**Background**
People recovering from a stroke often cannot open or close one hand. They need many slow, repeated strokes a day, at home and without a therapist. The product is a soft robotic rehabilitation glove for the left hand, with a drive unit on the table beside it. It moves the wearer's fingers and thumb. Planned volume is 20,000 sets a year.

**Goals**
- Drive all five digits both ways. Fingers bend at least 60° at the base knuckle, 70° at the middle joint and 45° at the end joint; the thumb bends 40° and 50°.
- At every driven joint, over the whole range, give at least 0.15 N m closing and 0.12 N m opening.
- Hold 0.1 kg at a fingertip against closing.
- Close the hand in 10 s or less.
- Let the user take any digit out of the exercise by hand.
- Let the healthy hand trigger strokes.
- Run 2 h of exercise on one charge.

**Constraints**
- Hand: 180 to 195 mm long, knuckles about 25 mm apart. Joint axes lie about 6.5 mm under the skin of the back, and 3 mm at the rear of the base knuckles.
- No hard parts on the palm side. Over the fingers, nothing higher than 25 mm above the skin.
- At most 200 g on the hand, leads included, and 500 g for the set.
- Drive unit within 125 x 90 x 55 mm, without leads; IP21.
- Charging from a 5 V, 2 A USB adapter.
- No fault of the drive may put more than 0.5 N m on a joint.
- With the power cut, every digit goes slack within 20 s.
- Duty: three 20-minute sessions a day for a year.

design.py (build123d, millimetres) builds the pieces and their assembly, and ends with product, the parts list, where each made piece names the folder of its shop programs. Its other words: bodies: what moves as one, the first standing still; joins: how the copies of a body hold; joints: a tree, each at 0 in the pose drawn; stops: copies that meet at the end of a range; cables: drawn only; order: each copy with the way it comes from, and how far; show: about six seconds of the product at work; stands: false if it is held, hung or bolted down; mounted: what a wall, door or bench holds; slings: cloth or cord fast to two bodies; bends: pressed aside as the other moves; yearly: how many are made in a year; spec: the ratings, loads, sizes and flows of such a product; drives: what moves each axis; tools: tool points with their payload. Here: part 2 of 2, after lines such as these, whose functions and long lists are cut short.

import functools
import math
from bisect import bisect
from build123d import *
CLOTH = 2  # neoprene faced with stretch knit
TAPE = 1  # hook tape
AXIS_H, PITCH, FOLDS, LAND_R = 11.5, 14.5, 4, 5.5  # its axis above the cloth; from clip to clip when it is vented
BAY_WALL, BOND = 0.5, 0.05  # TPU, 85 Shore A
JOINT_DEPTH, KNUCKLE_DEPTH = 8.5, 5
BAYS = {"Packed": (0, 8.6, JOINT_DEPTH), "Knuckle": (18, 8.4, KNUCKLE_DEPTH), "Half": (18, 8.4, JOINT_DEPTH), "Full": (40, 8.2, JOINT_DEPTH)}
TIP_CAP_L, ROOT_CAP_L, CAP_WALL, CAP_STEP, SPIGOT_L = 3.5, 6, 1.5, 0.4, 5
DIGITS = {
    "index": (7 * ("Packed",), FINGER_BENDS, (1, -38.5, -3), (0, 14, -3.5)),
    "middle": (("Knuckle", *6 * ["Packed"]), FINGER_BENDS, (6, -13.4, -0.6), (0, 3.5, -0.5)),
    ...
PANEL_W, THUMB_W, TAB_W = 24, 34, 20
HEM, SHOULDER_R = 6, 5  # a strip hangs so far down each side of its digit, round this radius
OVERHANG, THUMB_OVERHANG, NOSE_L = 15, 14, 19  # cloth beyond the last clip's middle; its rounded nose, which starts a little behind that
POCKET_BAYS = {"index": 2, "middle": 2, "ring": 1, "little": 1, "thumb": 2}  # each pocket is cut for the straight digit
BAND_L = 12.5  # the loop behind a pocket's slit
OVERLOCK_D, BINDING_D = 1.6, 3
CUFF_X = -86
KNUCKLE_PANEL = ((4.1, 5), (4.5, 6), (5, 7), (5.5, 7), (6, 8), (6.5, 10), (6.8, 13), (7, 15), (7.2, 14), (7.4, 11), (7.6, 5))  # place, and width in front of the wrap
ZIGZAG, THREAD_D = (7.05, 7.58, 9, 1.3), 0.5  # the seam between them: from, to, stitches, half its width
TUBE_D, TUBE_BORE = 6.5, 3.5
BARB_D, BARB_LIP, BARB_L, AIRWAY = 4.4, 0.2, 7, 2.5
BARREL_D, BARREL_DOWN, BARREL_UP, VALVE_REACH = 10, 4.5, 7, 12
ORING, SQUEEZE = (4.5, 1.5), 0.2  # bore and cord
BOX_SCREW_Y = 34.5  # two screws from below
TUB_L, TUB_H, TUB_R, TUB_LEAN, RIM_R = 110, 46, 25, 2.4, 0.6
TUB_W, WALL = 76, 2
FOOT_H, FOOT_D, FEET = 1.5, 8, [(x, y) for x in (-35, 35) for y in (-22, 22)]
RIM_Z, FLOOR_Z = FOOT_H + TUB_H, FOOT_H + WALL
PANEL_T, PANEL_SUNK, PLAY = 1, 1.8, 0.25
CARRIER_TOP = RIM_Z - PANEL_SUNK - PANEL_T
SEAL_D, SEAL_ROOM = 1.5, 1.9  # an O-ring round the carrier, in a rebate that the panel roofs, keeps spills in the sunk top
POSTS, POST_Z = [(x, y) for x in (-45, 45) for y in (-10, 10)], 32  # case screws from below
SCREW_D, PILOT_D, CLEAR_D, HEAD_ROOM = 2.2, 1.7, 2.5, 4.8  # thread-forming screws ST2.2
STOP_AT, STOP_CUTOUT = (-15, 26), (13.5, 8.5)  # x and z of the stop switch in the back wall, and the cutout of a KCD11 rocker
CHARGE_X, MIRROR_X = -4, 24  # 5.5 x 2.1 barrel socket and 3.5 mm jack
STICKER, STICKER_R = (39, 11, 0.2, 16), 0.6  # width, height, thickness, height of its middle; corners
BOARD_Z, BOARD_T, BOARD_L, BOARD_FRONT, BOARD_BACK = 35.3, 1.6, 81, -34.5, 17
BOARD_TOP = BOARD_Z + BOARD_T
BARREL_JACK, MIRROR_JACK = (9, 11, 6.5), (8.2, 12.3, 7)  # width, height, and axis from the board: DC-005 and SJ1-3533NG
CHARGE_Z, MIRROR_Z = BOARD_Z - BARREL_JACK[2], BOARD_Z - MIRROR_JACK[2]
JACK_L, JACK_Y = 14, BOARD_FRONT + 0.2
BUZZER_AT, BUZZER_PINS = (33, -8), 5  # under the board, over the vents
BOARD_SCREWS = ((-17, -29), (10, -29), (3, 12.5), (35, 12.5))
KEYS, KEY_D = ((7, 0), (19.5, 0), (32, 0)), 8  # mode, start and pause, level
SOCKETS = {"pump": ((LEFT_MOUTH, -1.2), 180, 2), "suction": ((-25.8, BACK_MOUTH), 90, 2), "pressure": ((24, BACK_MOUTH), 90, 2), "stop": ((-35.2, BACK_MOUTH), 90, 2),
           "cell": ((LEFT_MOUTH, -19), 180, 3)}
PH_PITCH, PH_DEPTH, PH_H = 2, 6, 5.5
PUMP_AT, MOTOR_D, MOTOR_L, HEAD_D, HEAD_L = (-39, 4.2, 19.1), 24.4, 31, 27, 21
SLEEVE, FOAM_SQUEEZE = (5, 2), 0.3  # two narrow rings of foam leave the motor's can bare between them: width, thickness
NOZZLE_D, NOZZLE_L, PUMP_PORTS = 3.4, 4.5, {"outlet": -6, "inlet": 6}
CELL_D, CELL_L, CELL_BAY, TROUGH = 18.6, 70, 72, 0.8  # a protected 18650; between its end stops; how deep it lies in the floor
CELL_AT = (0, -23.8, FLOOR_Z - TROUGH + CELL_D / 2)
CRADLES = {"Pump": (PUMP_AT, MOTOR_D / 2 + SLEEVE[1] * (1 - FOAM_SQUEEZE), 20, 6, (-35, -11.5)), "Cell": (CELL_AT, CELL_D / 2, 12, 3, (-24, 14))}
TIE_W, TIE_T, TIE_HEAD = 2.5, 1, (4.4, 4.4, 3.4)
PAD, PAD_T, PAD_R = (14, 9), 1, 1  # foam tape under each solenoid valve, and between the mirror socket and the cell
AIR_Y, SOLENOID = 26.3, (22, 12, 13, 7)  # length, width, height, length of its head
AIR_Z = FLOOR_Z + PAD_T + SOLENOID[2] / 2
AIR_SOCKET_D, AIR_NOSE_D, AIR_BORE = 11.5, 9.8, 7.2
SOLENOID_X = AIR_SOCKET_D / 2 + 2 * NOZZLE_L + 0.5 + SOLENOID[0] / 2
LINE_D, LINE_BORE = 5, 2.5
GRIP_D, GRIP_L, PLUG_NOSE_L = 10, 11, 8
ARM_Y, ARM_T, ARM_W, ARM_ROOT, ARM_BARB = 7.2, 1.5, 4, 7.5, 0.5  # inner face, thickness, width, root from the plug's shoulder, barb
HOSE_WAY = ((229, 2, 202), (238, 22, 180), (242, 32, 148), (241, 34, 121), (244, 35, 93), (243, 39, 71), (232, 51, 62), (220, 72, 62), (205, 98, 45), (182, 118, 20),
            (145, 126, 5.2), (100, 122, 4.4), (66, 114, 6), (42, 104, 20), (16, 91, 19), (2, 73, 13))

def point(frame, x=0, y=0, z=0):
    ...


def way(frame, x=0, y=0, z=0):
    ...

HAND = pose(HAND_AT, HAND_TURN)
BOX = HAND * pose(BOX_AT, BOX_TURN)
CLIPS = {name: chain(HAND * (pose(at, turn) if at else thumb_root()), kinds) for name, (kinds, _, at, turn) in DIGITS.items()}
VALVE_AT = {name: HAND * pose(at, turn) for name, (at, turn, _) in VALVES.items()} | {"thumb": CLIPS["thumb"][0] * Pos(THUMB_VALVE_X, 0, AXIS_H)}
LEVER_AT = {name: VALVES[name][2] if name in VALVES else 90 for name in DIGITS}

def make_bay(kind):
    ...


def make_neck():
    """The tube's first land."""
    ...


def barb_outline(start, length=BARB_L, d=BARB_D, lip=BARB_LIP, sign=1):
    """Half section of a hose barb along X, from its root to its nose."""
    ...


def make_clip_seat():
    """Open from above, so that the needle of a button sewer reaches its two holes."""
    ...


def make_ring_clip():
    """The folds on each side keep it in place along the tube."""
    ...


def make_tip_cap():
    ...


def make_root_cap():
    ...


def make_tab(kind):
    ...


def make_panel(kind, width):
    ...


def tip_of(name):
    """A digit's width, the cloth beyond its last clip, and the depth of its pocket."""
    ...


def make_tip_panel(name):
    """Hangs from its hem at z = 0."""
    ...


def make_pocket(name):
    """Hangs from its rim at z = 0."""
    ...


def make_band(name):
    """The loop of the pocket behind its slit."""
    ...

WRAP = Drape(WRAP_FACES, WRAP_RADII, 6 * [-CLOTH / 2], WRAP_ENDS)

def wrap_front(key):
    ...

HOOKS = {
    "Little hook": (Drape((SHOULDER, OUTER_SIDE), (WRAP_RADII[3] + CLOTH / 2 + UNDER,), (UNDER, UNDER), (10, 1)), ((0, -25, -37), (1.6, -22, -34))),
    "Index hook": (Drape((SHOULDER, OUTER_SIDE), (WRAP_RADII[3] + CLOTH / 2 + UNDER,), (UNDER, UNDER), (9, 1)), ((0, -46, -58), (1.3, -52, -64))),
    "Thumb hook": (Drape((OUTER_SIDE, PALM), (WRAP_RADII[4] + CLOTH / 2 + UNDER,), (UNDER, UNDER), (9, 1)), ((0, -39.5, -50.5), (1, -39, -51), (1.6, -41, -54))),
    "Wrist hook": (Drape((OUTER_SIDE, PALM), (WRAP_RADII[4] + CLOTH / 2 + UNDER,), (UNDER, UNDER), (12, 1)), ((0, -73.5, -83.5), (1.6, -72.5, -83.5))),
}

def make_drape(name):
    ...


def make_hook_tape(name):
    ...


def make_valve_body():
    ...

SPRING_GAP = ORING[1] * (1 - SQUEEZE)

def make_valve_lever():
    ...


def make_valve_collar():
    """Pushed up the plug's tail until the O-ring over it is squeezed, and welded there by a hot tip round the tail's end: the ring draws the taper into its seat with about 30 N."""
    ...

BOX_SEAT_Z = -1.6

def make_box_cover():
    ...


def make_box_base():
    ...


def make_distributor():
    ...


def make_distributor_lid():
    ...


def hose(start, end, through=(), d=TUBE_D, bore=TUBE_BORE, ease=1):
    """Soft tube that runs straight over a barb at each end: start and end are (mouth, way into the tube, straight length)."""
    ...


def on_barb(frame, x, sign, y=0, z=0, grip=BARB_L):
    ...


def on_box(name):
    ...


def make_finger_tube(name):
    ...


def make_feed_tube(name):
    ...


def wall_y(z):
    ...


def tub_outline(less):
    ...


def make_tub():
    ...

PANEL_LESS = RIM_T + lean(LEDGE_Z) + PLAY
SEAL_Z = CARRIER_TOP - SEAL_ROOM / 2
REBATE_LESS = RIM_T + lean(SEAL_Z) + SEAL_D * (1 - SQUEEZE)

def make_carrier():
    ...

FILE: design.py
def make_seal():
    """As it is stretched round the carrier."""
    path = tub_outline(REBATE_LESS - SEAL_D * (1 - SQUEEZE) / 2).wire()
    with BuildPart() as seal:
        with BuildSketch(Plane(path @ 0, z_dir=path % 0)):
            Circle(SEAL_D / 2)
        sweep(path=path)
    return seal.part


@functools.cache
def make_top_panel():
    outline = tub_outline(PANEL_LESS)
    with BuildPart() as panel:
        with BuildSketch():
            add(outline)
        extrude(amount=PANEL_T)
    return panel.part


def plate(length, width, thickness, corner):
    with BuildPart() as part:
        with BuildSketch():
            RectangleRounded(length, width, corner)
        extrude(amount=thickness)
    return part.part


def make_sticker():
    return plate(*STICKER[:3], STICKER_R)


def make_foam_pad():
    return plate(*PAD, PAD_T, PAD_R)


SLEEVE_WRAP = 350


def make_foam_sleeve():
    """Along X, its gap upward."""
    with BuildPart() as sleeve:
        with BuildSketch(Plane.XZ):
            with Locations((0, -MOTOR_D / 2)):
                Rectangle(*SLEEVE, align=(Align.CENTER, Align.MAX))
        section = sleeve.pending_faces.pop().rotate(Axis.X, -SLEEVE_WRAP / 2)
        revolve(section, Axis.X, SLEEVE_WRAP)
    return sleeve.part


TIE_HEAD_TURN = {"Pump": 50, "Cell": -10}  # from upright


def make_tie(name):
    """About its cradle's axis: over the top, down through the floor and across under it."""
    (_, _, z), r, width, _, _ = CRADLES[name]
    top = FLOOR_Z - z
    turn = math.atan2(top, width / 2) + math.acos(r / math.hypot(width / 2, top))
    side = [(r * math.cos(turn), r * math.sin(turn)), (width / 2, top), (width / 2, top - WALL)]
    with BuildSketch(Plane.YZ) as held:
        Circle(r)
        Polygon(*side[::-1], *[(-y, z) for y, z in side], align=None)
    with BuildPart() as tie:
        with BuildSketch(Plane.YZ):
            add(held.sketch_local)
            offset(amount=TIE_T)
            add(held.sketch_local, mode=Mode.SUBTRACT)
        extrude(amount=TIE_W / 2, both=True)
        with Locations(Rot(X=TIE_HEAD_TURN[name]) * Pos(0, 0, r + TIE_T / 2)):
            Box(*TIE_HEAD, align=(Align.CENTER, Align.CENTER, Align.MIN))
    return tie.part


BOARD_CORNERS = (8, 1.5)  # front, back
# slots for the sockets' legs: socket, place across it and behind its mouth, length, turn
LEG_SLOTS = ((CHARGE_X, 0, 13.7, 3, 0), (CHARGE_X, 0, 7.7, 3, 0), (CHARGE_X, -4.7, 10.7, 3, 90), (MIRROR_X, 0, 5.2, 2, 0), (MIRROR_X, 2, 7.6, 2, 0), (MIRROR_X, 2, 13.1, 2, 0))


@functools.cache
def make_board():
    with BuildPart() as board:
        with BuildSketch() as outline:
            with Locations((0, BOARD_FRONT)):
                Rectangle(BOARD_L, BOARD_BACK - BOARD_FRONT, align=(Align.CENTER, Align.MIN))
            for corners, r in zip(outline.vertices().group_by(Axis.Y), BOARD_CORNERS):
                fillet(corners, r)
            with Locations(*BOARD_SCREWS):
                Circle(CLEAR_D / 2, mode=Mode.SUBTRACT)
            for x, across, behind, length, turn in LEG_SLOTS:
                with Locations((x + across, JACK_Y + behind)):
                    SlotOverall(length, 1, rotation=turn, mode=Mode.SUBTRACT)
            with Locations(BUZZER_AT):
                with GridLocations(BUZZER_PINS, 0, 2, 1):
                    Circle(0.5, mode=Mode.SUBTRACT)
        extrude(amount=BOARD_T)
    return board.part


# ---------------------------------------------------------------- pump unit: air
SOCKET_MOUTH = wall_y(AIR_Z) - AIR_Y + 0.4
SOCKET_SHOULDER = wall_y(AIR_Z - AIR_SOCKET_D / 2) - WALL - AIR_Y
SOCKET_BACK, LINE_WAY = -3.2, 1.8


def nipple_outline(start):
    return [(0, 0), (0, NOZZLE_D / 2), (start + NOZZLE_L - 2.3, NOZZLE_D / 2), (start + NOZZLE_L - 2, NOZZLE_D / 2 + 0.15), (start + NOZZLE_L, NOZZLE_D / 2 - 0.05), (start + NOZZLE_L, 0)]


SOCKET_NIPPLES = (Plane.XY, Plane.XY.rotated((0, -90, 0)), Plane.XY.rotated((0, 180, 0)))


def socket_bore():
    with BuildPart() as bore:
        with BuildSketch():
            Polygon((0, -1.6), (AIR_BORE / 2 - 0.15, -1.6), (AIR_BORE / 2 + 0.02, SOCKET_MOUTH - 0.5), (AIR_BORE / 2 + 0.45, SOCKET_MOUTH), (0, SOCKET_MOUTH), align=None)
        revolve(axis=Axis.Y)
    return bore.part


@functools.cache
def make_air_socket():
    """Along Y, about the crossing of its three nipples: to each solenoid valve and up to the relief valve."""
    r, nose, bore = AIR_SOCKET_D / 2, AIR_NOSE_D / 2, socket_bore()
    with BuildPart() as socket:
        with BuildSketch():
            Polygon((0, SOCKET_BACK), (r - 0.8, SOCKET_BACK), (r, 0), (r - 0.12, SOCKET_SHOULDER), (nose, SOCKET_SHOULDER), (nose, SOCKET_MOUTH), (0, SOCKET_MOUTH), align=None)
        revolve(axis=Axis.Y)
        for plane in SOCKET_NIPPLES:
            with BuildSketch(plane):
                Polygon(*nipple_outline(r), align=None)
            revolve(axis=Axis((0, 0, 0), plane.x_dir))
        add(bore, mode=Mode.SUBTRACT)
        for plane in SOCKET_NIPPLES:
            with BuildSketch(Plane((0, 0, 0), z_dir=plane.x_dir)):
                Circle(LINE_WAY / 2 - 0.15)
            extrude(amount=r + NOZZLE_L, taper=-0.5, mode=Mode.SUBTRACT)
    return socket.part


# Two O-rings, squeezed 17%
GROOVES, GROOVE_W, GROOVE_D = (-5.3, -2.3), 2, 4.7


def hose_plug_outline():
    nose, grip = AIR_BORE / 2 - 0.2, GRIP_D / 2
    grooves = [(x + s * GROOVE_W / 2, r) for x in GROOVES for s, r in ((-1, nose), (-1, GROOVE_D / 2), (1, GROOVE_D / 2), (1, nose))]
    ribs = [p for x in (1, 4, 7) for p in ((x + 1, grip), (x + 1.2, grip - 1.3), (x + 2.4, grip - 1.3), (x + 2.6, grip))]
    return [(-PLUG_NOSE_L, nose - 0.5), (0.6 - PLUG_NOSE_L, nose), *grooves, (0, nose), (0, grip), *ribs, (GRIP_L, grip), *barb_outline(GRIP_L)]


@functools.cache
def make_hose_plug():
    """Along X; its shoulder is at 0."""
    catch, out = SOCKET_SHOULDER - SOCKET_MOUTH, ARM_Y + ARM_T
    hold, lead_in = (ARM_BARB / math.tan(math.radians(a)) for a in (50, 25))
    arm = [(ARM_ROOT, GRIP_D / 2 - 2), (ARM_ROOT, ARM_Y), (catch - hold - 3 * lead_in, ARM_Y), (catch - hold - 3 * lead_in, out - 1.5 * ARM_BARB),
           (catch - hold - lead_in / 2, out + ARM_BARB), (catch - hold, out + ARM_BARB), (catch, out),
           (ARM_ROOT - 1, out), (ARM_ROOT, out + ARM_BARB), (ARM_ROOT + 2, out + ARM_BARB), (ARM_ROOT + 2, GRIP_D / 2 - 2)]
    with BuildPart() as plug:
        with BuildSketch():
            Polygon(*hose_plug_outline(), (GRIP_L + BARB_L, AIRWAY / 2 - 0.05), (GRIP_L / 2, AIRWAY / 2 - 0.17), (-PLUG_NOSE_L, AIRWAY / 2 - 0.05), align=None)
        revolve(axis=Axis.X)
        with BuildSketch() as arms:
            Polygon(*arm, align=None)
            fillet(arms.vertices().filter_by_position(Axis.X, ARM_ROOT, ARM_ROOT + 2).filter_by_position(Axis.Y, ARM_Y, out), 0.6)
            mirror(about=Plane.XZ)
        extrude(amount=ARM_W / 2, both=True)
    return plug.part


def make_o_ring():
    with BuildPart() as ring:
        Torus(sum(ORING) / 2, ORING[1] / 2)
    return ring.part


def rod(d, length, at, direction, mode=Mode.ADD):
    add(Solid.make_cylinder(d / 2, length, Plane(at, z_dir=direction)), mode=mode)


MOTOR_TAGS = (-4, 4)


def make_pump():
    """Along X from the motor's end."""
    face = MOTOR_L + HEAD_L
    with BuildPart() as pump:
        rod(MOTOR_D, MOTOR_L, (0, 0, 0), (1, 0, 0))
        rod(HEAD_D, HEAD_L, (MOTOR_L, 0, 0), (1, 0, 0))
        chamfer([pump.edges().filter_by(GeomType.CIRCLE).sort_by(Axis.X)[k] for k in (0, -1)], 0.8)
        rod(6.4, 1.2, (0, 0, 0), (-1, 0, 0))
        for y in MOTOR_TAGS:
            with Locations((-1, y / 2 - 2, 7)):
                Box(2, 2, 0.5)
        for y in PUMP_PORTS.values():
            rod(NOZZLE_D, NOZZLE_L + 1, (face, y, 0), (1, 0, 0))
            rod(LINE_WAY, NOZZLE_L + 4, (face - 3, y, 0), (1, 0, 0), Mode.SUBTRACT)
    return pump.part


COMMON_X = (SOLENOID[3] - SOLENOID[0]) / 2


def make_solenoid():
    """The common port stands up from the head. At rest it is open to the port at +X; with current, to that at -X."""
    length, width, height, head = SOLENOID
    with BuildPart() as valve:
        Box(length, width, height)
        with Locations((head / 2, 0, 0)):
            Box(length - head - 2, width, height - 2, mode=Mode.SUBTRACT)
        rod(height - 2.4, length - 2, (1 - length / 2, 0, 0), (1, 0, 0))
        for at, direction in (((-length / 2, 0, 0), (-1, 0, 0)), ((length / 2, 0, 0), (1, 0, 0)), ((COMMON_X, 0, height / 2), (0, 0, 1))):
            rod(NOZZLE_D, NOZZLE_L, at, direction)
            rod(LINE_WAY, NOZZLE_L, at, direction, Mode.SUBTRACT)
    return valve.part


def make_relief_valve():
    with BuildPart() as valve:
        rod(NOZZLE_D, NOZZLE_L, (0, 0, 0), (0, 0, 1))
        rod(7.5, 11, (0, 0, NOZZLE_L), (0, 0, 1))
        rod(LINE_WAY, NOZZLE_L + 2, (0, 0, 0), (0, 0, 1), Mode.SUBTRACT)
        rod(2, 3, (0, 0, NOZZLE_L + 8), (0, 0, 1), Mode.SUBTRACT)
    return valve.part


STUB_L = 2 * NOZZLE_L - 0.5


def make_stub_tube():
    with BuildPart() as tube:
        with BuildSketch():
            Circle(LINE_D / 2)
            Circle(LINE_BORE / 2, mode=Mode.SUBTRACT)
        extrude(amount=STUB_L)
    return tube.part


AIR = Pos(0, AIR_Y, AIR_Z)
SOLENOID_AT = {"pressure": AIR * Pos(SOLENOID_X, 0, 0), "suction": AIR * Pos(-SOLENOID_X, 0, 0)}
HOSE_PLUG_AT = AIR * Pos(0, SOCKET_MOUTH, 0) * Rot(Z=90)
LINE_WAYS = {"pressure": ("outlet", ((29, 2.4, 22), (35, 8.5, 26), (33.5, 23.5, 34.5), (24, 27.5, 32.5))),
             "suction": ("inlet", ((26, 12.5, 22), (28, 17.5, 28.5), (24.5, 21.5, 33), (-7, 18.5, 32.3), (-20, 21, 34), (-30, 25, 31)))}


@functools.cache
def make_pump_line(name):
    port, through = LINE_WAYS[name]
    start = point(Pos(*PUMP_AT), MOTOR_L + HEAD_L + 0.5, PUMP_PORTS[port]), Vector(1, 0, 0), NOZZLE_L + 0.5
    end = point(SOLENOID_AT[name], COMMON_X, 0, SOLENOID[2] / 2 + 0.3), Vector(0, 0, 1), NOZZLE_L
    return hose(start, end, through, LINE_D, LINE_BORE)


@functools.cache
def make_hose():
    return hose(on_box("hose"), on_barb(HOSE_PLUG_AT, GRIP_L, 1), HOSE_WAY)


# ---------------------------------------------------------------- pump unit: bought electric parts and screws
def make_cell():
    with BuildPart() as cell:
        Cylinder(CELL_D / 2, CELL_L, rotation=(0, 90, 0))
        chamfer(cell.edges().filter_by(GeomType.CIRCLE), 0.6)
    return cell.part


def make_jack(sizes, bore, pin=0, nose=0):
    """Hangs under the board; its mouth is at the origin and faces -Y."""
    width, height, drop = sizes
    with BuildPart() as jack:
        with Locations((0, nose, drop)):
            Box(width, JACK_L, height, align=(Align.CENTER, Align.MIN, Align.MAX))
        if nose:
            rod(6, nose, (0, 0, 0), (0, 1, 0))
        rod(bore, JACK_L + nose - 2, (0, 0, 0), (0, 1, 0), Mode.SUBTRACT)
        if pin:
            rod(pin, JACK_L - 3, (0, 1.5, 0), (0, 1, 0))
    return jack.part


LEAD_OUT = (-8, -8, -3)  # where the charging lead leaves its plug


def make_charging_plug():
    """Right-angle barrel plug, 5.5 x 2.1; its shoulder is at the origin."""
    with BuildPart() as plug:
        rod(10.6, 12, (0, 0, 0), (0, -1, 0))
        fillet(plug.edges().filter_by(GeomType.CIRCLE).sort_by(Axis.Y)[0], 3.5)
        rod(5, -LEAD_OUT[0], LEAD_OUT, (1, 0, 0))
        rod(5.5, 12, (0, 0, 0), (0, 1, 0))
        rod(2.1, 9.5, (0, 2.5, 0), (0, 1, 0), Mode.SUBTRACT)
    return plug.part


MIRROR_PLUG_L = 14


def make_mirror_plug():
    with BuildPart() as plug:
        rod(8, MIRROR_PLUG_L, (0, 0, 0), (0, -1, 0))
        fillet(plug.edges().filter_by(GeomType.CIRCLE).sort_by(Axis.Y)[0], 2)
        rod(3.5, 14, (0, 0, 0), (0, 1, 0))
    return plug.part


def make_usb_plug():
    """USB type A, lying along X; its lead leaves at the origin"""
    with BuildPart() as plug:
        with Locations((-11, 0, 0)):
            Box(22, 15, 7.5)
        fillet(plug.edges().filter_by(Axis.X), 2.5)
        with Locations((-28, 0, 0)):
            Box(12, 12, 4.5)
        with Locations((-30, 0, 0.9)):
            Box(9, 11.3, 1.9, mode=Mode.SUBTRACT)
    return plug.part


def make_mirror_switch():
    """The button that the healthy hand squeezes"""
    with BuildPart() as switch:
        with Locations((-13, 0, 0)):
            Box(26, 14, 9)
        fillet(switch.edges(), 2)
        rod(8, 2.5, (-15, 0, 4.5), (0, 0, 1))
    return switch.part


ROCKER_DEPTH, ROCKER_TAG, ROCKER_PITCH = 10.5, 4, 5


def make_stop_switch():
    """KCD11 rocker, on; the wall's face is at z = 0, its body under it"""
    length, width = (size - PLAY for size in STOP_CUTOUT)
    with BuildPart() as switch:
        Box(15, 10.5, 1.5, align=(Align.CENTER, Align.CENTER, Align.MIN))
        Box(length, width, ROCKER_DEPTH, align=(Align.CENTER, Align.CENTER, Align.MAX))
        with BuildSketch(Plane.XZ):
            Polygon((-5.5, 1.5), (5.5, 1.5), (5.5, 4.5), (0, 2.4), (-5.5, 2), align=None)
            for side in (-1, 1):  # the latches that spring out behind the wall
                Polygon(*[(side * x, z) for x, z in ((length / 2, -WALL - 0.1), (length / 2 + 0.6, -WALL - 0.1), (length / 2, -WALL - 3))][::-side], align=None)
        extrude(amount=3.2, both=True)
        with Locations(*[(side * ROCKER_PITCH / 2, 0, -ROCKER_DEPTH) for side in (-1, 1)]):
            Box(0.6, 2.8, ROCKER_TAG, align=(Align.CENTER, Align.CENTER, Align.MAX))
    return switch.part


def make_ph_socket(poles):
    """Stands on z = 0; its mouth is at x = 0 and faces +X."""
    with BuildPart() as socket:
        Box(PH_DEPTH, PH_PITCH * poles + 3.9, PH_H, align=(Align.MAX, Align.CENTER, Align.MIN))
        with Locations((0, 0, PH_H / 2)):
            Box(PH_DEPTH - 1.2, PH_PITCH * poles + 0.8, 3.4, align=(Align.MAX, Align.CENTER, Align.CENTER), mode=Mode.SUBTRACT)
        with Locations((0, 0, PH_H)):
            Box(3.5, 1.6, 1.5, align=(Align.MAX, Align.CENTER, Align.MAX), mode=Mode.SUBTRACT)
    return socket.part


PH_OUT, PH_TIGHT = 2, 0.06  # how far a plug stands out, and its friction lock


def make_ph_plug(poles):
    with BuildPart() as plug:
        with Locations((PH_OUT, 0, PH_H / 2)):
            Box(PH_DEPTH - 1.2 + PH_OUT, PH_PITCH * poles + 0.8 + PH_TIGHT, 3.4, align=(Align.MAX, Align.CENTER, Align.CENTER))
            Box(PH_OUT, PH_PITCH * poles + 1.8, 4.5, align=(Align.MAX, Align.CENTER, Align.CENTER))
        with Locations((0, 0, PH_H / 2)):
            Box(3, 1.4, 2.3, align=(Align.MAX, Align.CENTER, Align.MIN))  # the key
    return plug.part


def make_key_spring():
    with BuildPart() as spring:
        with BuildSketch():
            Circle(KEY_D / 2)
            Circle(KEY_D / 2 - 0.4, mode=Mode.SUBTRACT)
        extrude(amount=CARRIER_TOP - BOARD_TOP)
    return spring.part


def make_screw(length):
    with BuildPart() as screw:
        with BuildSketch(Plane.XZ):
            Polygon((0, -length), (0.2, -length), (SCREW_D / 2, 1.76 - length), (SCREW_D / 2, 0), (2.1, 0), (2.1, 1.06), (1.4, 1.83), (0, 1.83), align=None)
        revolve(axis=Axis.Z)
        with BuildSketch(Plane.XY.offset(1.83)):
            Rectangle(2.2, 0.5)
            Rectangle(0.5, 2.2)
        extrude(amount=-0.9, mode=Mode.SUBTRACT)
    return screw.part


def make_foot():
    with BuildPart() as foot:
        Cone(3.35, FOOT_D / 2, FOOT_H, align=(Align.CENTER, Align.CENTER, Align.MAX))
    return foot.part


# ---------------------------------------------------------------- where each copy stands
PLACES = {}  # piece: frames of its copies


def place(piece, frame):
    PLACES.setdefault(piece, []).append(frame)
    return f"{piece}-{len(PLACES[piece])}"


def placed(piece, part):
    return [frame * part for frame in PLACES[piece]]


def xyz(vector):
    return [round(v, 4) for v in vector]


def put(*copies, come=None, travel=30, path=None, how=None):
    step = {"put": list(copies)}
    if path:
        return step | {"path": [xyz(move) for move in path]}
    return step | ({"in_place": how} if how else {"from": xyz(come), "travel": travel} if come else {})


UP, DOWN = (0, 0, 1), (0, 0, -1)
ORANGE, BLACK, THREAD, WHITE, GLOSS = "#f78f24 fabric", "#17171a fabric", "#e8651a fabric", "white plastic", "#141416 plastic"
HAND_BODY = "hand"
bodies, joins, joints, stops, slings, packed, drives, tools, cables, flows = {HAND_BODY: []}, [], [], [], [], [], [], [], [], []
sewing, fitting, piping = [], [], []

# A bay pushes with 100 kPa on its mean bore, 14.5 N, at the height of its axis over the joint; at half bend its folds and the cloth take 0.05 N m of that.
# Vacuum of 60 kPa opens it with 0.6 of the push, and folds and cloth help; the relief valve opens at 130 kPa. Five digits take 0.22 l of air, which the pump gives in 4.5 s.
BAR, RELIEF_BAR = 1, 1.3
FOLD_RATE, CLOTH_RATE = 0.22, 1.2  # N for each mm that a bay's folds and its cloth are stretched
BAY_AREA = math.pi * ((BAYS["Packed"][1] + LAND_R - BAY_WALL) / 2) ** 2
STROKE_SECONDS, TIP_PAYLOAD = 4.5, 0.1  # kg on each tip, against the closing


def bay_torque(bar, depth, bend):
    lever = AXIS_H + depth
    return round((bar / 10 * BAY_AREA * lever - (FOLD_RATE * lever ** 2 + CLOTH_RATE * (depth - CLOTH / 2) ** 2) * math.radians(bend / 2)) / 1000, 3)


# "glue" in the caps is polyurethane adhesive, two seals to a digit, tried for leaks before the clips go on; "press" on a tube is its stretch over a barb or nozzle
wrap = place("Wrap", HAND)
distributor = place("Distributor", BOX)
for name, (kinds, bends, _, _) in DIGITS.items():
    clips, count, title, thumb, reach = CLIPS[name], len(kinds), name.capitalize(), name == "thumb", POCKET_BAYS[name]
    style, at_hem = title if thumb else "Straight", Pos(0, 0, -HEM)
    body_of = [HAND_BODY]
    for bend in bends:
        body_of.append(f"{name} {bend[0]} link" if bend else body_of[-1])
    seats, holders = ([place(piece, frame) for frame in clips] for piece in ("Clip seat", "Ring clip"))
    root_cap, tip_cap = place("Root cap", clips[0]), place("Tip cap", clips[-1])
    bays = [place("Bellows neck", clips[0]), *[place(f"{kind} bellows bay", frame) for kind, frame in zip(kinds, clips)]]
    panels = [place("Half tab" if BAYS[kinds[0]][0] else "Packed tab", clips[0])]
    panels += [place("Thumb panel" if thumb else f"{kind} panel", frame) for kind, frame in zip(kinds[1:-1], clips[1:])]
    panels += [place(f"{style} tip panel", clips[-2] * at_hem * Rot(X=180))]
    pocket = place(f"{style} pocket" if reach == 2 else "Short pocket", clips[-1 - reach] * at_hem)
    band = place(f"{style} band", (clips[-4] if reach == 2 else clips[-3] * Pos(-BAND_L / 2, 0, 0)) * at_hem)
    for k, body in enumerate(body_of):
        bodies.setdefault(body, []).extend([seats[k], holders[k], bays[k], panels[k - 1] if k else root_cap])
        joins += [[holders[k], seats[k], "snap"], [bays[k], holders[k], "clamp"], *[[panel, seats[k], "sew"] for panel in panels[max(k - 1, 0):k + 1]]]
    bodies[body_of[-1]] += [tip_cap, pocket]
    bodies[body_of[-3]].append(band)
    joins += [[root_cap, bays[0], "glue"], [tip_cap, bays[-1], "glue"], [band, panels[-3], "sew"], *[[pocket, panel, "sew"] for panel in panels[-reach:]]]
    joins += [[panel, before, "sew"] for panel, before in zip(panels, (wrap, *panels))]
    slings += [[pocket, body_of[-1 - reach], body_of[-1]], *[[band, body_of[-4], body_of[-3]]] * (reach == 2)]
    for k, (kind, bend) in enumerate(zip(kinds, bends)):
        if bend:
            near, far, joint, now, depth = body_of[k], body_of[k + 1], f"{name} {bend[0]}", BAYS[kind][0], JOINT_DEPTH if k else KNUCKLE_DEPTH
            joints.append({"name": joint, "type": "hinge", "on": near, "moves": far, "at": xyz(point(clips[k], PITCH / 2, 0, -depth)),
                           "axis": xyz(way(clips[k], y=1)), "range": [-now, max(bend[1] - now, 0)], "flexes": panels[k]})
            drives.append({"joint": joint, "by": bays[k:k + 2], "rated": bay_torque(BAR, depth, bend[1]), "peak": bay_torque(RELIEF_BAR, depth, bend[1]), "speed": round(bend[1] / STROKE_SECONDS)})
            slings.append([panels[k], near, far])
            if now:  # as the joint straightens, the clip behind a stretched bay presses its rubber folds together
                packed += [[bays[k + 1], other] for other in (holders[k], seats[k], root_cap)[:2 if k else 3]]
    above = [way(frame, z=1) for frame in clips]
    sewing += [*[put(panel, come=up) for panel, up in zip(panels, above[1:])],
               put(band, come=way(clips[0], y=1), travel=60), put(pocket, come=way(clips[0], y=1), travel=60),
               *[put(seat, come=up) for seat, up in zip(seats, above)]]
    fitting += [*[put(bay, come=up) for bay, up in zip(bays, above)], put(root_cap, come=way(clips[0], -1), travel=SPIGOT_L + 1),
                put(tip_cap, come=way(clips[-1], 1), travel=SPIGOT_L + 1), *[put(holder, come=up) for holder, up in zip(holders, above)]]
    tools.append({"on": tip_cap, "at": xyz(point(clips[-1], z=-CLOTH)), "payload_kg": TIP_PAYLOAD})

    # the digit's valve and tubes
    frame, shut = VALVE_AT[name], LEVER_AT[name]
    valve, lever, collar = place("Valve body", frame), place("Valve lever", frame * Rot(Z=shut)), place("Valve collar", frame)
    ring = place("O-ring", frame * Pos(0, 0, -BARREL_DOWN - SPRING_GAP / 2))
    tube, feed = place(f"{title} tube", Location()), place(f"{title} feed tube", Location())
    bodies[f"{name} lever"] = [lever, ring, collar]
    joins += [[collar, lever, "weld"], *[[hose_copy, barbed, "press"] for hose_copy, barbed in ((tube, root_cap), (tube, valve), (feed, valve), (feed, distributor))]]
    joints.append({"name": f"{name} valve", "type": "hinge", "on": HAND_BODY, "moves": f"{name} lever", "at": xyz(frame.position), "axis": xyz(way(frame, z=1)),
                   "range": [-shut, 90 - shut], "holds_by": [ring, valve]})
    stops += [{"joint": f"{name} valve", "at": end, "between": [lever, valve]} for end in (-shut, 90 - shut)]
    piping[:0] = [put(tube, come=way(clips[0], -1), travel=BARB_L + 1),
                  {"group": f"{name} stopcock", "steps": [put(valve), put(lever, come=way(frame, z=1)), *[put(part, come=way(frame, z=-1)) for part in (ring, collar)]]},
                  put(f"@{name} stopcock", path=(way(frame, -1) * (BARB_L + 0.5), way(frame, z=1) * 40)),
                  put(feed, come=way(frame, -1), travel=BARB_L + 1)]
    flows.append({"of": "air", "bar": BAR, "in": xyz(point(HOSE_PLUG_AT, 1 - PLUG_NOSE_L)), "out": xyz(point(clips[-1], 0, 0, AXIS_H)),
                  "open": {f"{name} valve": -shut}, "shut": {f"{name} valve": 90 - shut}, "bore": 1.8})

    width, overhang, _ = tip_of(name)
    edge = lambda side: [[body_of[k], xyz(point(clips[k], 0, side * width / 2, -HEM)), xyz(way(clips[k], side))] for k in range(1, count)]
    round_end = [[body_of[-1], xyz(point(clips[-1], overhang - NOSE_L + NOSE_L * math.cos(a), width / 2 * math.sin(a), -HEM)),
                  xyz(way(clips[-1], NOSE_L * math.sin(a), -width / 2 * math.cos(a)))] for a in map(math.radians, (75, 38, 0, -38, -75))]
    cables.append({"d": OVERLOCK_D, "finish": THREAD, "through": edge(1) + round_end + edge(-1)[::-1]})

for strap, hook in (("Thumb strap", "Thumb hook"), ("Wrist flap", "Wrist hook"), ("Little strap", "Little hook"), ("Index strap", "Index hook")):
    lie, edges = HOOKS[hook]
    rows = [[point(HAND, *(p + (q - p) * share + n * (TAPE / 2 + CLOTH + THREAD_D / 2))) for share in (0.15, 0.85)] for p, q, n in lie.rows(edges)[1:-1]]
    loop = [row[0] for row in rows[1:-1]] + [sum(rows[-1], Vector()) / 2] + [row[1] for row in rows[-2:0:-1]] + [sum(rows[0], Vector()) / 2]
    cables.append({"d": THREAD_D, "finish": BLACK if strap == "Wrist flap" else THREAD,
                   "through": [[HAND_BODY, xyz(loop[k - 1]), xyz((loop[k % len(loop)] - loop[k - 2]).normalized())] for k in range(len(loop) + 1)]})
    strap, hook = place(strap, HAND), place(f"{hook} tape", HAND)
    joins += [[strap, wrap, "sew"], [hook, strap, "sew"]]
    sewing += [put(hook, come=way(HAND, 0, 1, 0.6)), put(strap, how="wound")]

# binding round the wrap's cuff and along its front edge from the little finger to the palm
for x_at, first, side in ((lambda key: CUFF_X, 0, -1), (wrap_front, KNUCKLE_PANEL[-1][0] + 0.05, 1)):
    spot = lambda run: point(HAND, *WRAP.at(WRAP.key(run), x_at(WRAP.key(run)) + side * BINDING_D / 2))
    start, end = WRAP.run(first) + 1, WRAP.keys[-1] - 1
    count = round((end - start) / 10)
    steps = [start + (end - start) * k / count for k in range(count + 1)]
    cables.append({"d": BINDING_D, "finish": BLACK, "through": [[HAND_BODY, xyz(spot(run)), xyz((spot(run + 0.5) - spot(run - 0.5)).normalized())] for run in steps]})

# the knuckle panel, and its zigzag seam where no finger hides it
knuckle_panel = place("Knuckle panel", HAND)
joins.append([knuckle_panel, wrap, "sew"])
sewing.insert(0, put(knuckle_panel, come=way(HAND, 1)))
first, final, stitches, swing = ZIGZAG
keys = [first + (final - first) * k / stitches for k in range(stitches + 1)]
seam = [WRAP.at(key, wrap_front(key) + swing * (-1) ** k) + WRAP.line(key)[2] * (CLOTH + THREAD_D) / 2 for k, key in enumerate(keys)]
cables.append({"d": THREAD_D, "finish": THREAD, "through": [[HAND_BODY, xyz(point(HAND, *p)), xyz(way(HAND, *(WRAP.at(key + 0.01, 0) - WRAP.at(key, 0))))] for p, key in zip(seam, keys)]})

# manifold and hose
lid, box_base, box_cover, hose_copy = place("Distributor lid", BOX), place("Manifold base", BOX), place("Manifold cover", BOX), place("Hose", Location())
box_screws = [place("Short screw", BOX * Pos(0, s * BOX_SCREW_Y, BOX_SEAT_Z) * Rot(X=180)) for s in (-1, 1)]
hose_plug, plug_rings = place("Hose plug", HOSE_PLUG_AT), [place("O-ring", HOSE_PLUG_AT * Pos(x, 0, 0) * Rot(Y=90)) for x in GROOVES]
joins += [[box_base, wrap, "sew"], [lid, distributor, "weld"], [hose_copy, distributor, "press"], [hose_copy, hose_plug, "press"]]

# pump unit
tub, carrier, top_panel, board = place("Tub", Location()), place("Panel carrier", Location()), place("Top panel", Pos(0, 0, CARRIER_TOP)), place("Control board", Pos(0, 0, BOARD_Z))
sticker = place("Sticker", Pos(CHARGE_X, -wall_y(STICKER[3]), STICKER[3]) * Rot(X=90 + TUB_LEAN))
pump, cell, seal = place("Air pump", Pos(*PUMP_AT)), place("Cell", Pos(*CELL_AT)), place("Panel seal", Pos(0, 0, SEAL_Z))

sleeves = [place("Foam sleeve", Pos(x, *PUMP_AT[1:])) for x in CRADLES["Pump"][-1]]
ties = [place(f"{name} tie", Pos(x, y, z)) for name, ((_, y, z), *_, places) in CRADLES.items() for x in places]
STOP_SWITCH_AT = Pos(STOP_AT[0], wall_y(STOP_AT[1]), STOP_AT[1]) * Rot(X=-90 - TUB_LEAN)
stop_switch = place("Stop switch", STOP_SWITCH_AT)
air_socket, relief = place("Air socket", AIR), place("Relief valve", AIR * Pos(0, 0, AIR_SOCKET_D / 2 + NOZZLE_L + 0.5))
solenoids = {name: place("Solenoid valve", frame) for name, frame in SOLENOID_AT.items()}
pads = [place("Foam pad", Pos(x, AIR_Y, FLOOR_Z)) for x in (SOLENOID_X, -SOLENOID_X)]
guard = place("Foam pad", Pos(MIRROR_X, CELL_AT[1] + 1, BOARD_Z - MIRROR_JACK[1] - PAD_T) * Rot(Z=90))
stubs = [place("Stub tube", AIR * Rot(Y=turn) * Pos(0, 0, AIR_SOCKET_D / 2 + 0.5)) for turn in (90, -90, 0)]
lines = {name: place(f"{name.capitalize()} line", Location()) for name in LINE_WAYS}
feet = [place("Foot", Pos(x, y, FOOT_H)) for x, y in FEET]
case_screws = [place("Long screw", Pos(x, y, POST_Z - WALL) * Rot(X=180)) for x, y in POSTS]
board_screws = [place("Short screw", Pos(x, y, BOARD_Z) * Rot(X=180)) for x, y in BOARD_SCREWS]
key_springs = [place("Key spring", Pos(x, y, BOARD_TOP)) for x, y in KEYS]
SOCKET_AT = {name: Pos(*at, BOARD_TOP) * Rot(Z=turn) for name, (at, turn, _) in SOCKETS.items()}
sockets = {name: place("Cell socket" if name == "cell" else "Drive socket", frame) for name, frame in SOCKET_AT.items()}
plugs = {name: place("Cell plug" if name == "cell" else "Drive plug", frame) for name, frame in SOCKET_AT.items()}
charge_jack, mirror_jack = place("Charging socket", Pos(CHARGE_X, JACK_Y, CHARGE_Z)), place("Mirror socket", Pos(MIRROR_X, JACK_Y, MIRROR_Z))
CHARGE_AT, MIRROR_AT = Pos(CHARGE_X, -wall_y(CHARGE_Z + 5.3), CHARGE_Z), Pos(MIRROR_X, JACK_Y, MIRROR_Z)
charge_plug, mirror_plug = place("Charging plug", CHARGE_AT), place("Mirror plug", MIRROR_AT)
USB_AT, SWITCH_AT = Pos(-128, -44, 3.75), Pos(-92, -68, 4.5)
usb_plug, mirror_switch = place("USB plug", USB_AT), place("Mirror switch", SWITCH_AT)
joins += [[a, b, "glue"] for a, b in ((top_panel, carrier), (sticker, tub), (air_socket, tub), *[(sleeve, pump) for sleeve in sleeves], *[(foot, tub) for foot in feet],
                                      *[(pad, tub) for pad in pads], *zip(pads, solenoids.values()), (guard, mirror_jack))]
joins += [[hose_plug, tub, "snap"], [stop_switch, tub, "snap"], *[[tie, held, "tie"] for tie, held in zip(ties, (*sleeves, cell, cell))]]
joins += [[part, board, "solder"] for part in (*key_springs, *sockets.values(), charge_jack, mirror_jack)]
joins += [[a, b, "press"] for a, b in (*[(stub, air_socket) for stub in stubs], *zip(stubs, (*solenoids.values(), relief)), *[(line, pump) for line in lines.values()],
                                       *[(lines[name], solenoids[name]) for name in lines], *[(plugs[name], sockets[name]) for name in plugs],
                                       (charge_plug, charge_jack), (mirror_plug, mirror_jack), *[(ring, other) for ring in plug_rings for other in (air_socket, hose_plug)])]

# Supply rails
#   VIN   5 V, 1.6 A at most, from a USB adapter by the white lead and the barrel socket J1, through fuse F1, and Q6 and Q7, which block a reversed plug or more than 5.8 V;
#         it charges the cell at 0.3 A through fuse F2
#   VBAT  3.7 V, 2400 mAh, from the protected cell by its three-wire lead (plus, thermistor, minus) to J3
#   VPATH 3.3 to 4.7 V: VIN through D1 and D2, or else VBAT through Q4
#   VSYS  VPATH through the stop switch, by two wires from J7; 1.3 A at most. The switch cuts pump, coils and controller, whatever the controller does.
# Loads on VSYS and inputs
#   pump motor, 0.9 A: Q1 with its diode, two wires from J4
#   pressure solenoid, 0.2 A: Q2 with its diode, two wires from J5; suction solenoid, 0.2 A: Q3 with its diode, two wires from J6
#   mirror switch: input of U1, by the black lead and the jack J2; three touch keys: inputs of U1, by their springs
#   U1 ends a session after 20 minutes, and stops the pump when its own temperature sensor passes 50 C
# Air: to close the hand both coils are on (outlet to the glove, inlet to the room); to open it both are off (outlet to the room, inlet to the glove)
# The pause key vents the glove through the pump. Without current, pressure leaves through the pump at once, and vacuum through the relief valve's bleed in about 15 s.
WIRE_D = 1.1


def lead(d, finish, *points):
    """A lead on the table or in the tub, through (point, direction) pairs."""
    cables.append({"d": d, "finish": finish, "through": [[HAND_BODY, xyz(at), xyz(Vector(direction).normalized())] for at, direction in points]})


def from_plug(name, pole):
    return point(SOCKET_AT[name], PH_OUT, pole * PH_PITCH, PH_H / 2), way(SOCKET_AT[name], 1)


# Each lead has a loop, so that carrier and board lift out far enough to reach the plugs
EAST, WEST = (1, 0, 0), (-1, 0, 0)
for pole, colour in ((-0.5, "red"), (0.5, "black")):
    y, tag = SOCKETS["pump"][0][1] - pole * PH_PITCH, point(Pos(*PUMP_AT), -1.6, MOTOR_TAGS[pole < 0] / 2 - 2, 6.8)
    lead(WIRE_D, f"{colour} plastic", from_plug("pump", pole), ((-50, y, 30), DOWN), ((-49.8, y, 10), DOWN), ((-46, y, 6), EAST), ((-42.2, y, 10), UP),
         ((-42.2, tag.Y, 21), UP), (tag, (0.7, 0, 1)))
    z = BOARD_TOP + PH_H / 2 + 1.4 * pole
    for (name, frame), inward, along in zip(SOLENOID_AT.items(), (-1, 1), (5, 0)):
        end = point(frame, along - pole * PH_PITCH, 4.7, SOLENOID[2] / 2)
        lead(WIRE_D, f"{colour} plastic", from_plug(name, pole), ((-17 * inward, 23.5, z), (inward, 0, 0)), ((-6 * inward, 28, z), (0, 1, 0)),
             ((-13 * inward, 32, z), (-inward, 0, 0)), ((end.X, 32, 30), DOWN), (end, DOWN))
    tag = point(STOP_SWITCH_AT, -pole * ROCKER_PITCH, 0, -ROCKER_DEPTH - ROCKER_TAG / 2)
    lead(WIRE_D, "red plastic", from_plug("stop", pole), ((-41 - 2 * pole, 24 + 2 * pole, 33), (-0.3, 0, -1)), ((-36, 20.5, 22.5 - 1.4 * pole), (1, -0.2, 0)),
         ((tag.X - 4, 20.8, 21.5 - 1.4 * pole), (1, 0.1, 0)), (tag - Vector(0, 0, 1.4), (0, 0.3, 1)))
for pole, colour in ((-1, "red"), (0, "yellow"), (1, "black")):
    y, rise = SOCKETS["cell"][0][1] - pole * PH_PITCH, 1.3 * pole
    lead(WIRE_D, f"{colour} plastic", from_plug("cell", pole), ((-45.5, y, 35), DOWN), ((-38, y + 1, 29 + rise), (1, 0.3, 0)), ((-18, -15, 28 + rise), EAST), ((8, -14.5, 28 + rise), (1, 0, -0.1)),
         ((31, -13.5, 21.5 + rise), (1, 0, -0.3)), ((40.5, -19, 16 + rise), (0, -1, -0.3)), ((CELL_L / 2, CELL_AT[1], CELL_AT[2] + 2 + rise), WEST))
lead(4, "white plastic", (point(CHARGE_AT, *LEAD_OUT), (-1, 0, 0)), ((-36, -47, 30.5), (-1, 0, 0.3)), ((-57, -48, 35), (-1, 0, 0)), ((-94, -46, 19), (-1, 0, -0.9)), (USB_AT.position, (-1, 0, 0)))
lead(3.2, "black plastic", (point(MIRROR_AT, y=-MIRROR_PLUG_L), (0, -1, 0)), ((20, -60, 22), (-1, -0.6, -0.7)), ((-5, -65, 12.5), (-1, 0, -0.2)), ((-32, -65, 9.5), (-1, 0, -0.2)),
     ((-62, -66, 2), (-1, 0, 0)), (SWITCH_AT.position, (-1, 0, 0)))

order = [put(wrap), put(box_base, come=way(BOX, z=1)), *sewing, *fitting, *piping,
         {"group": "distributor", "steps": [put(distributor), put(lid, come=way(BOX, z=1))]},
         put("@distributor", path=(way(BOX, -1) * (BARB_L + 0.5), way(BOX, z=1) * 40)),
         put(hose_copy, come=way(BOX, -1), travel=BARB_L + 1),
         put(box_cover, come=way(BOX, z=1)), put(*box_screws, come=way(BOX, z=-1), travel=8),
         {"group": "plug", "steps": [put(hose_plug), *[put(ring, come=(0, -1, 0), travel=8) for ring in plug_rings[::-1]]]}, put("@plug", come=(0, -1, 0), travel=BARB_L + 1),
         {"group": "pump unit", "steps": [
             put(tub), put(*pads, come=UP, travel=50),
             {"group": "valve set", "steps": [
                 put(air_socket), *[put(stub, come=direction, travel=8) for stub, direction in zip(stubs, ((1, 0, 0), (-1, 0, 0), UP))],
                 *[put(valve, come=(side, 0, 0), travel=8) for valve, side in zip(solenoids.values(), (1, -1))], put(relief, come=UP)]},
             put("@valve set", path=((0, -3, 0), (0, 0, 50))),
             put(cell, come=UP, travel=50),
             {"group": "pump", "steps": [put(pump), put(*sleeves, come=(-1, 0, 0), travel=35), *[put(line, come=(1, 0, 0), travel=6) for line in lines.values()]]},
             put("@pump", come=UP, travel=50), put(*ties, how="tied"), put(stop_switch, come=(0, 1, 0), travel=20),
             {"group": "controls", "steps": [
                 put(board), put(*key_springs, *sockets.values(), come=UP), put(charge_jack, mirror_jack, come=DOWN), put(guard, come=DOWN),
                 put(carrier, come=UP), put(*board_screws, come=DOWN), put(seal, come=UP), put(top_panel, come=UP),
                 *[put(plugs[name], path=(way(frame, 1) * PH_DEPTH, (0, 0, -15))) for name, frame in SOCKET_AT.items()]]},
             put("@controls", come=UP, travel=40), put(*case_screws, come=DOWN, travel=45), put(*feet, come=DOWN), put(sticker, come=(0, -1, 0))]},
         put("@pump unit", come=(0, -1, 0), travel=20), put(charge_plug, mirror_plug, come=(0, -1, 0)), put(usb_plug, mirror_switch, come=UP)]


def curl(names, share):
    """Joint values that close these digits so far: 0 straight, 1 a fist."""
    return {j["name"]: round(j["range"][0] + share * (j["range"][1] - j["range"][0]), 1) for j in joints if "flexes" in j and j["name"].split()[0] in names}


show = [{"move": {"index valve": -90, "middle valve": -90, "thumb valve": -90}, "seconds": 0.7},
        {"move": curl(DIGITS, 0), "seconds": 1.3},
        {"move": curl(["index"], 0.45) | curl(["middle"], 0.55) | curl(["thumb"], 0.4) | dict.fromkeys(curl(("ring", "little"), 0), 0), "seconds": 1.8},
        {"move": {"index valve": 0, "middle valve": 0, "thumb valve": 0}, "seconds": 0.7},  # shut, these three vent and their folds draw them straight
        {"move": dict.fromkeys(curl(("index", "middle", "thumb"), 0), 0), "seconds": 1.5}]


def made(name, material, finish, **more):
    return {name: {"folder": name.lower().replace(" ", "_"), "material": material, "finish": finish, **more}}


def bought(name, what, material, finish, **more):
    return {name: {"bought": what, "material": material, "finish": finish, **more}}


STRIPS = {"Packed panel": 28, "Half panel": 28, "Full panel": 28, "Thumb panel": 38}
pieces = {}
for entry in (
    *[bought(name, "bellows air actuator, one straight blow-moulded TPU tube 17 x 14.5 pitch, 150 kPa, cut to length", "TPU", "black rubber") for name in PLACES if "ellows" in name],
    *[bought(name, f"stretch neoprene tape {width} x 2, one length to a digit", "fabric", ORANGE) for name, width in STRIPS.items()],
    *[made(name, "ABS", GLOSS) for name in ("Clip seat", "Ring clip", "Root cap", "Tip cap", "Manifold cover", "Manifold base", "Panel carrier")],
    *[made(name, "ABS", WHITE) for name in ("Distributor", "Distributor lid", "Air socket")],
    *[made(name, "acetal (POM)", WHITE) for name in ("Valve body", "Hose plug")], *[made(name, "PP", WHITE) for name in ("Valve lever", "Valve collar")],
    *[made(name, "fabric", BLACK) for name in ("Wrap", "Wrist flap", "Half tab", "Packed tab")],
    *[made(name, "fabric", ORANGE) for name in PLACES if name.endswith((" panel", " pocket", " band", " strap")) and name not in ("Top panel", *STRIPS)],
    made("Tub", "ABS", "#f09a1c plastic"), made("Top panel", "PC", "#23232b plastic"), made("Sticker", "PET", WHITE), made("Control board", "FR4", "green"),
    *[made(name, "foam", "dark grey foam") for name in ("Foam sleeve", "Foam pad")], made("Stub tube", "silicone", "white rubber", tube=LINE_D),
    *[bought(name, "hook tape, cut to length", "fabric", BLACK) for name in PLACES if name.endswith(" tape")],
    *[bought(name, "silicone tube 3.5 x 6.5, cut to length", "silicone", "black rubber", tube=TUBE_D) for name in PLACES if name == "Hose" or name.endswith(" tube") and name != "Stub tube"],
    *[bought(name, "silicone tube 2.5 x 5, cut to length", "silicone", "white rubber", tube=LINE_D) for name in PLACES if name.endswith(" line")],
    bought("Air pump", "diaphragm air and vacuum pump, size 370, 3.7 V 3.3 W, 3 L/min, 150 kPa and -65 kPa", "mild steel S235", "zinc steel", grams=62),
    bought("Solenoid valve", "three-way solenoid air valve 3.7 V 0.75 W, 150 kPa", "mild steel S235", "zinc steel", grams=14),
    bought("Relief valve", "spring relief valve 130 kPa with 0.15 mm bleed, 3 mm nipple", "acetal (POM)", WHITE, grams=1.5),
    bought("Stop switch", "snap-in rocker switch KCD11, on-off, 3 A", "PA6", GLOSS, grams=1.8), bought("Panel seal", "O-ring seal, 97 bore, 1.5 cord, NBR", "rubber NBR", "black rubber"),
    *[bought(f"{name} tie", "cable tie 2.5 wide, 80 N", "PA6", WHITE, flexible=True) for name in CRADLES],
    bought("Cell", "18650 lithium-ion pack 3.7 V 2400 mAh with protection circuit and thermistor", "mild steel S235", "blue plastic", grams=47),
    bought("Charging socket", "barrel socket 5.5 x 2.1 for a board, 2.5 A", "PA6", GLOSS, grams=1.4), bought("Mirror socket", "3.5 mm jack for a board", "PA6", GLOSS, grams=1.4),
    bought("Charging plug", "barrel plug 5.5 x 2.1, right angle, of a USB lead 5 V 2 A", "PVC", WHITE, grams=3), bought("USB plug", "USB A plug of the charging lead", "PVC", WHITE, grams=5),
    bought("Mirror plug", "3.5 mm jack plug", "PVC", GLOSS, grams=2), bought("Mirror switch", "corded push button switch", "ABS", GLOSS, grams=4),
    bought("Drive socket", "JST S2B-PH-SM4-TB socket", "PA6", WHITE, grams=0.3), bought("Cell socket", "JST S3B-PH-SM4-TB socket", "PA6", WHITE, grams=0.4),
    bought("Drive plug", "JST PHR-2 plug", "PA6", WHITE, grams=0.1), bought("Cell plug", "JST PHR-3 plug", "PA6", WHITE, grams=0.15),
    bought("Key spring", "tinned touch key spring 8 x 12 free", "phosphor bronze", "tin", grams=0.2),
    {"Short screw": {"bought": "TAPPING 2.2x6.5"}, "Long screw": {"bought": "TAPPING 2.2x9.5"}, "Foot": {"bought": "FOOT 8x1.5"}, "O-ring": {"bought": "ORING 4.5x1.5"}},
):
    pieces |= entry

if __name__ == "__main__":
    assembly = Compound(children=[
        *placed("Wrap", make_drape("Wrap")),  # Wrap
        *placed("Knuckle panel", make_drape("Knuckle panel")),  # Knuckle panel
        *placed("Wrist flap", make_drape("Wrist flap")),  # Wrist flap
        *placed("Little strap", make_drape("Little strap")),  # Little strap
        *placed("Index strap", make_drape("Index strap")),  # Index strap
        *placed("Thumb strap", make_drape("Thumb strap")),  # Thumb strap
        *placed("Wrist hook tape", make_hook_tape("Wrist hook")),  # Wrist hook tape
        *placed("Little hook tape", make_hook_tape("Little hook")),  # Little hook tape
        *placed("Index hook tape", make_hook_tape("Index hook")),  # Index hook tape
        *placed("Thumb hook tape", make_hook_tape("Thumb hook")),  # Thumb hook tape
        *placed("Half tab", make_tab("Knuckle")),  # Half tab
        *placed("Packed tab", make_tab("Packed")),  # Packed tab
        *placed("Packed panel", make_panel("Packed", PANEL_W)),  # Packed panel
        *placed("Half panel", make_panel("Half", PANEL_W)),  # Half panel
        *placed("Full panel", make_panel("Full", PANEL_W)),  # Full panel
        *placed("Thumb panel", make_panel("Packed", THUMB_W)),  # Thumb panel
        *placed("Straight tip panel", make_tip_panel("index")),  # Straight tip panel
        *placed("Thumb tip panel", make_tip_panel("thumb")),  # Thumb tip panel
        *placed("Straight pocket", make_pocket("index")),  # Straight pocket
        *placed("Short pocket", make_pocket("ring")),  # Short pocket
        *placed("Thumb pocket", make_pocket("thumb")),  # Thumb pocket
        *placed("Straight band", make_band("index")),  # Straight band
        *placed("Thumb band", make_band("thumb")),  # Thumb band
        *placed("Bellows neck", make_neck()),  # Bellows neck
        *placed("Packed bellows bay", make_bay("Packed")),  # Packed bellows bay
        *placed("Knuckle bellows bay", make_bay("Knuckle")),  # Knuckle bellows bay
        *placed("Half bellows bay", make_bay("Half")),  # Half bellows bay
        *placed("Full bellows bay", make_bay("Full")),  # Full bellows bay
        *placed("Root cap", make_root_cap()),  # Root cap
        *placed("Clip seat", make_clip_seat()),  # Clip seat
        *placed("Ring clip", make_ring_clip()),  # Ring clip
        *placed("Tip cap", make_tip_cap()),  # Tip cap
        *placed("Valve body", make_valve_body()),  # Valve body
        *placed("Valve lever", make_valve_lever()),  # Valve lever
        *placed("Valve collar", make_valve_collar()),  # Valve collar
        *placed("Index tube", make_finger_tube("index")),  # Index tube
        *placed("Middle tube", make_finger_tube("middle")),  # Middle tube
        *placed("Ring tube", make_finger_tube("ring")),  # Ring tube
        *placed("Little tube", make_finger_tube("little")),  # Little tube
        *placed("Thumb tube", make_finger_tube("thumb")),  # Thumb tube
        *placed("Index feed tube", make_feed_tube("index")),  # Index feed tube
        *placed("Middle feed tube", make_feed_tube("middle")),  # Middle feed tube
        *placed("Ring feed tube", make_feed_tube("ring")),  # Ring feed tube
        *placed("Little feed tube", make_feed_tube("little")),  # Little feed tube
        *placed("Thumb feed tube", make_feed_tube("thumb")),  # Thumb feed tube
        *placed("Distributor", make_distributor()),  # Distributor
        *placed("Distributor lid", make_distributor_lid()),  # Distributor lid
        *placed("Manifold base", make_box_base()),  # Manifold base
        *placed("Manifold cover", make_box_cover()),  # Manifold cover
        *placed("Hose", make_hose()),  # Hose
        *placed("Hose plug", make_hose_plug()),  # Hose plug
        *placed("O-ring", make_o_ring()),  # O-ring
        *placed("Tub", make_tub()),  # Tub
        *placed("Panel carrier", make_carrier()),  # Panel carrier
        *placed("Top panel", make_top_panel()),  # Top panel
        *placed("Panel seal", make_seal()),  # Panel seal
        *placed("Sticker", make_sticker()),  # Sticker
        *placed("Foot", make_foot()),  # Foot
        *placed("Air pump", make_pump()),  # Air pump
        *placed("Foam sleeve", make_foam_sleeve()),  # Foam sleeve
        *placed("Foam pad", make_foam_pad()),  # Foam pad
        *placed("Pump tie", make_tie("Pump")),  # Pump tie
        *placed("Cell tie", make_tie("Cell")),  # Cell tie
        *placed("Cell", make_cell()),  # Cell
        *placed("Solenoid valve", make_solenoid()),  # Solenoid valve
        *placed("Relief valve", make_relief_valve()),  # Relief valve
        *placed("Air socket", make_air_socket()),  # Air socket
        *placed("Stub tube", make_stub_tube()),  # Stub tube
        *placed("Pressure line", make_pump_line("pressure")),  # Pressure line
        *placed("Suction line", make_pump_line("suction")),  # Suction line
        *placed("Control board", make_board()),  # Control board
        *placed("Key spring", make_key_spring()),  # Key spring
        *placed("Drive socket", make_ph_socket(2)),  # Drive socket
        *placed("Cell socket", make_ph_socket(3)),  # Cell socket
        *placed("Drive plug", make_ph_plug(2)),  # Drive plug
        *placed("Cell plug", make_ph_plug(3)),  # Cell plug
        *placed("Charging socket", make_jack(BARREL_JACK, 6.3, pin=2.1)),  # Charging socket
        *placed("Mirror socket", make_jack(MIRROR_JACK, 3.5, nose=4)),  # Mirror socket
        *placed("Charging plug", make_charging_plug()),  # Charging plug
        *placed("Mirror plug", make_mirror_plug()),  # Mirror plug
        *placed("USB plug", make_usb_plug()),  # USB plug
        *placed("Mirror switch", make_mirror_switch()),  # Mirror switch
        *placed("Stop switch", make_stop_switch()),  # Stop switch
        *placed("Short screw", make_screw(6.5)),  # Short screw
        *placed("Long screw", make_screw(9.5)),  # Long screw
    ])

product = {
    "name": "Pneumatic hand rehabilitation glove with pump unit",
    "yearly": 20000,
    "stands": False,
    "mounted": [wrap],
    "pieces": pieces,
    "bodies": bodies,
    "joins": joins,
    "joints": joints,
    "stops": stops,
    "slings": slings,
    "bends": packed,
    "drives": drives,
    "tools": tools,
    "cables": cables,
    "order": order,
    "show": show,
    # The tub is vented and holds no pressure: its seal only keeps out what drips on the top. The air parts bear the relief valve's setting.
    "spec": {"grams": 440, "volts": 5, "watts": 5, "ip": 21, "run_hours": 2, "flows": flows, "loads": [{"in": part, "bar": RELIEF_BAR} for part in (distributor, air_socket)]},
}
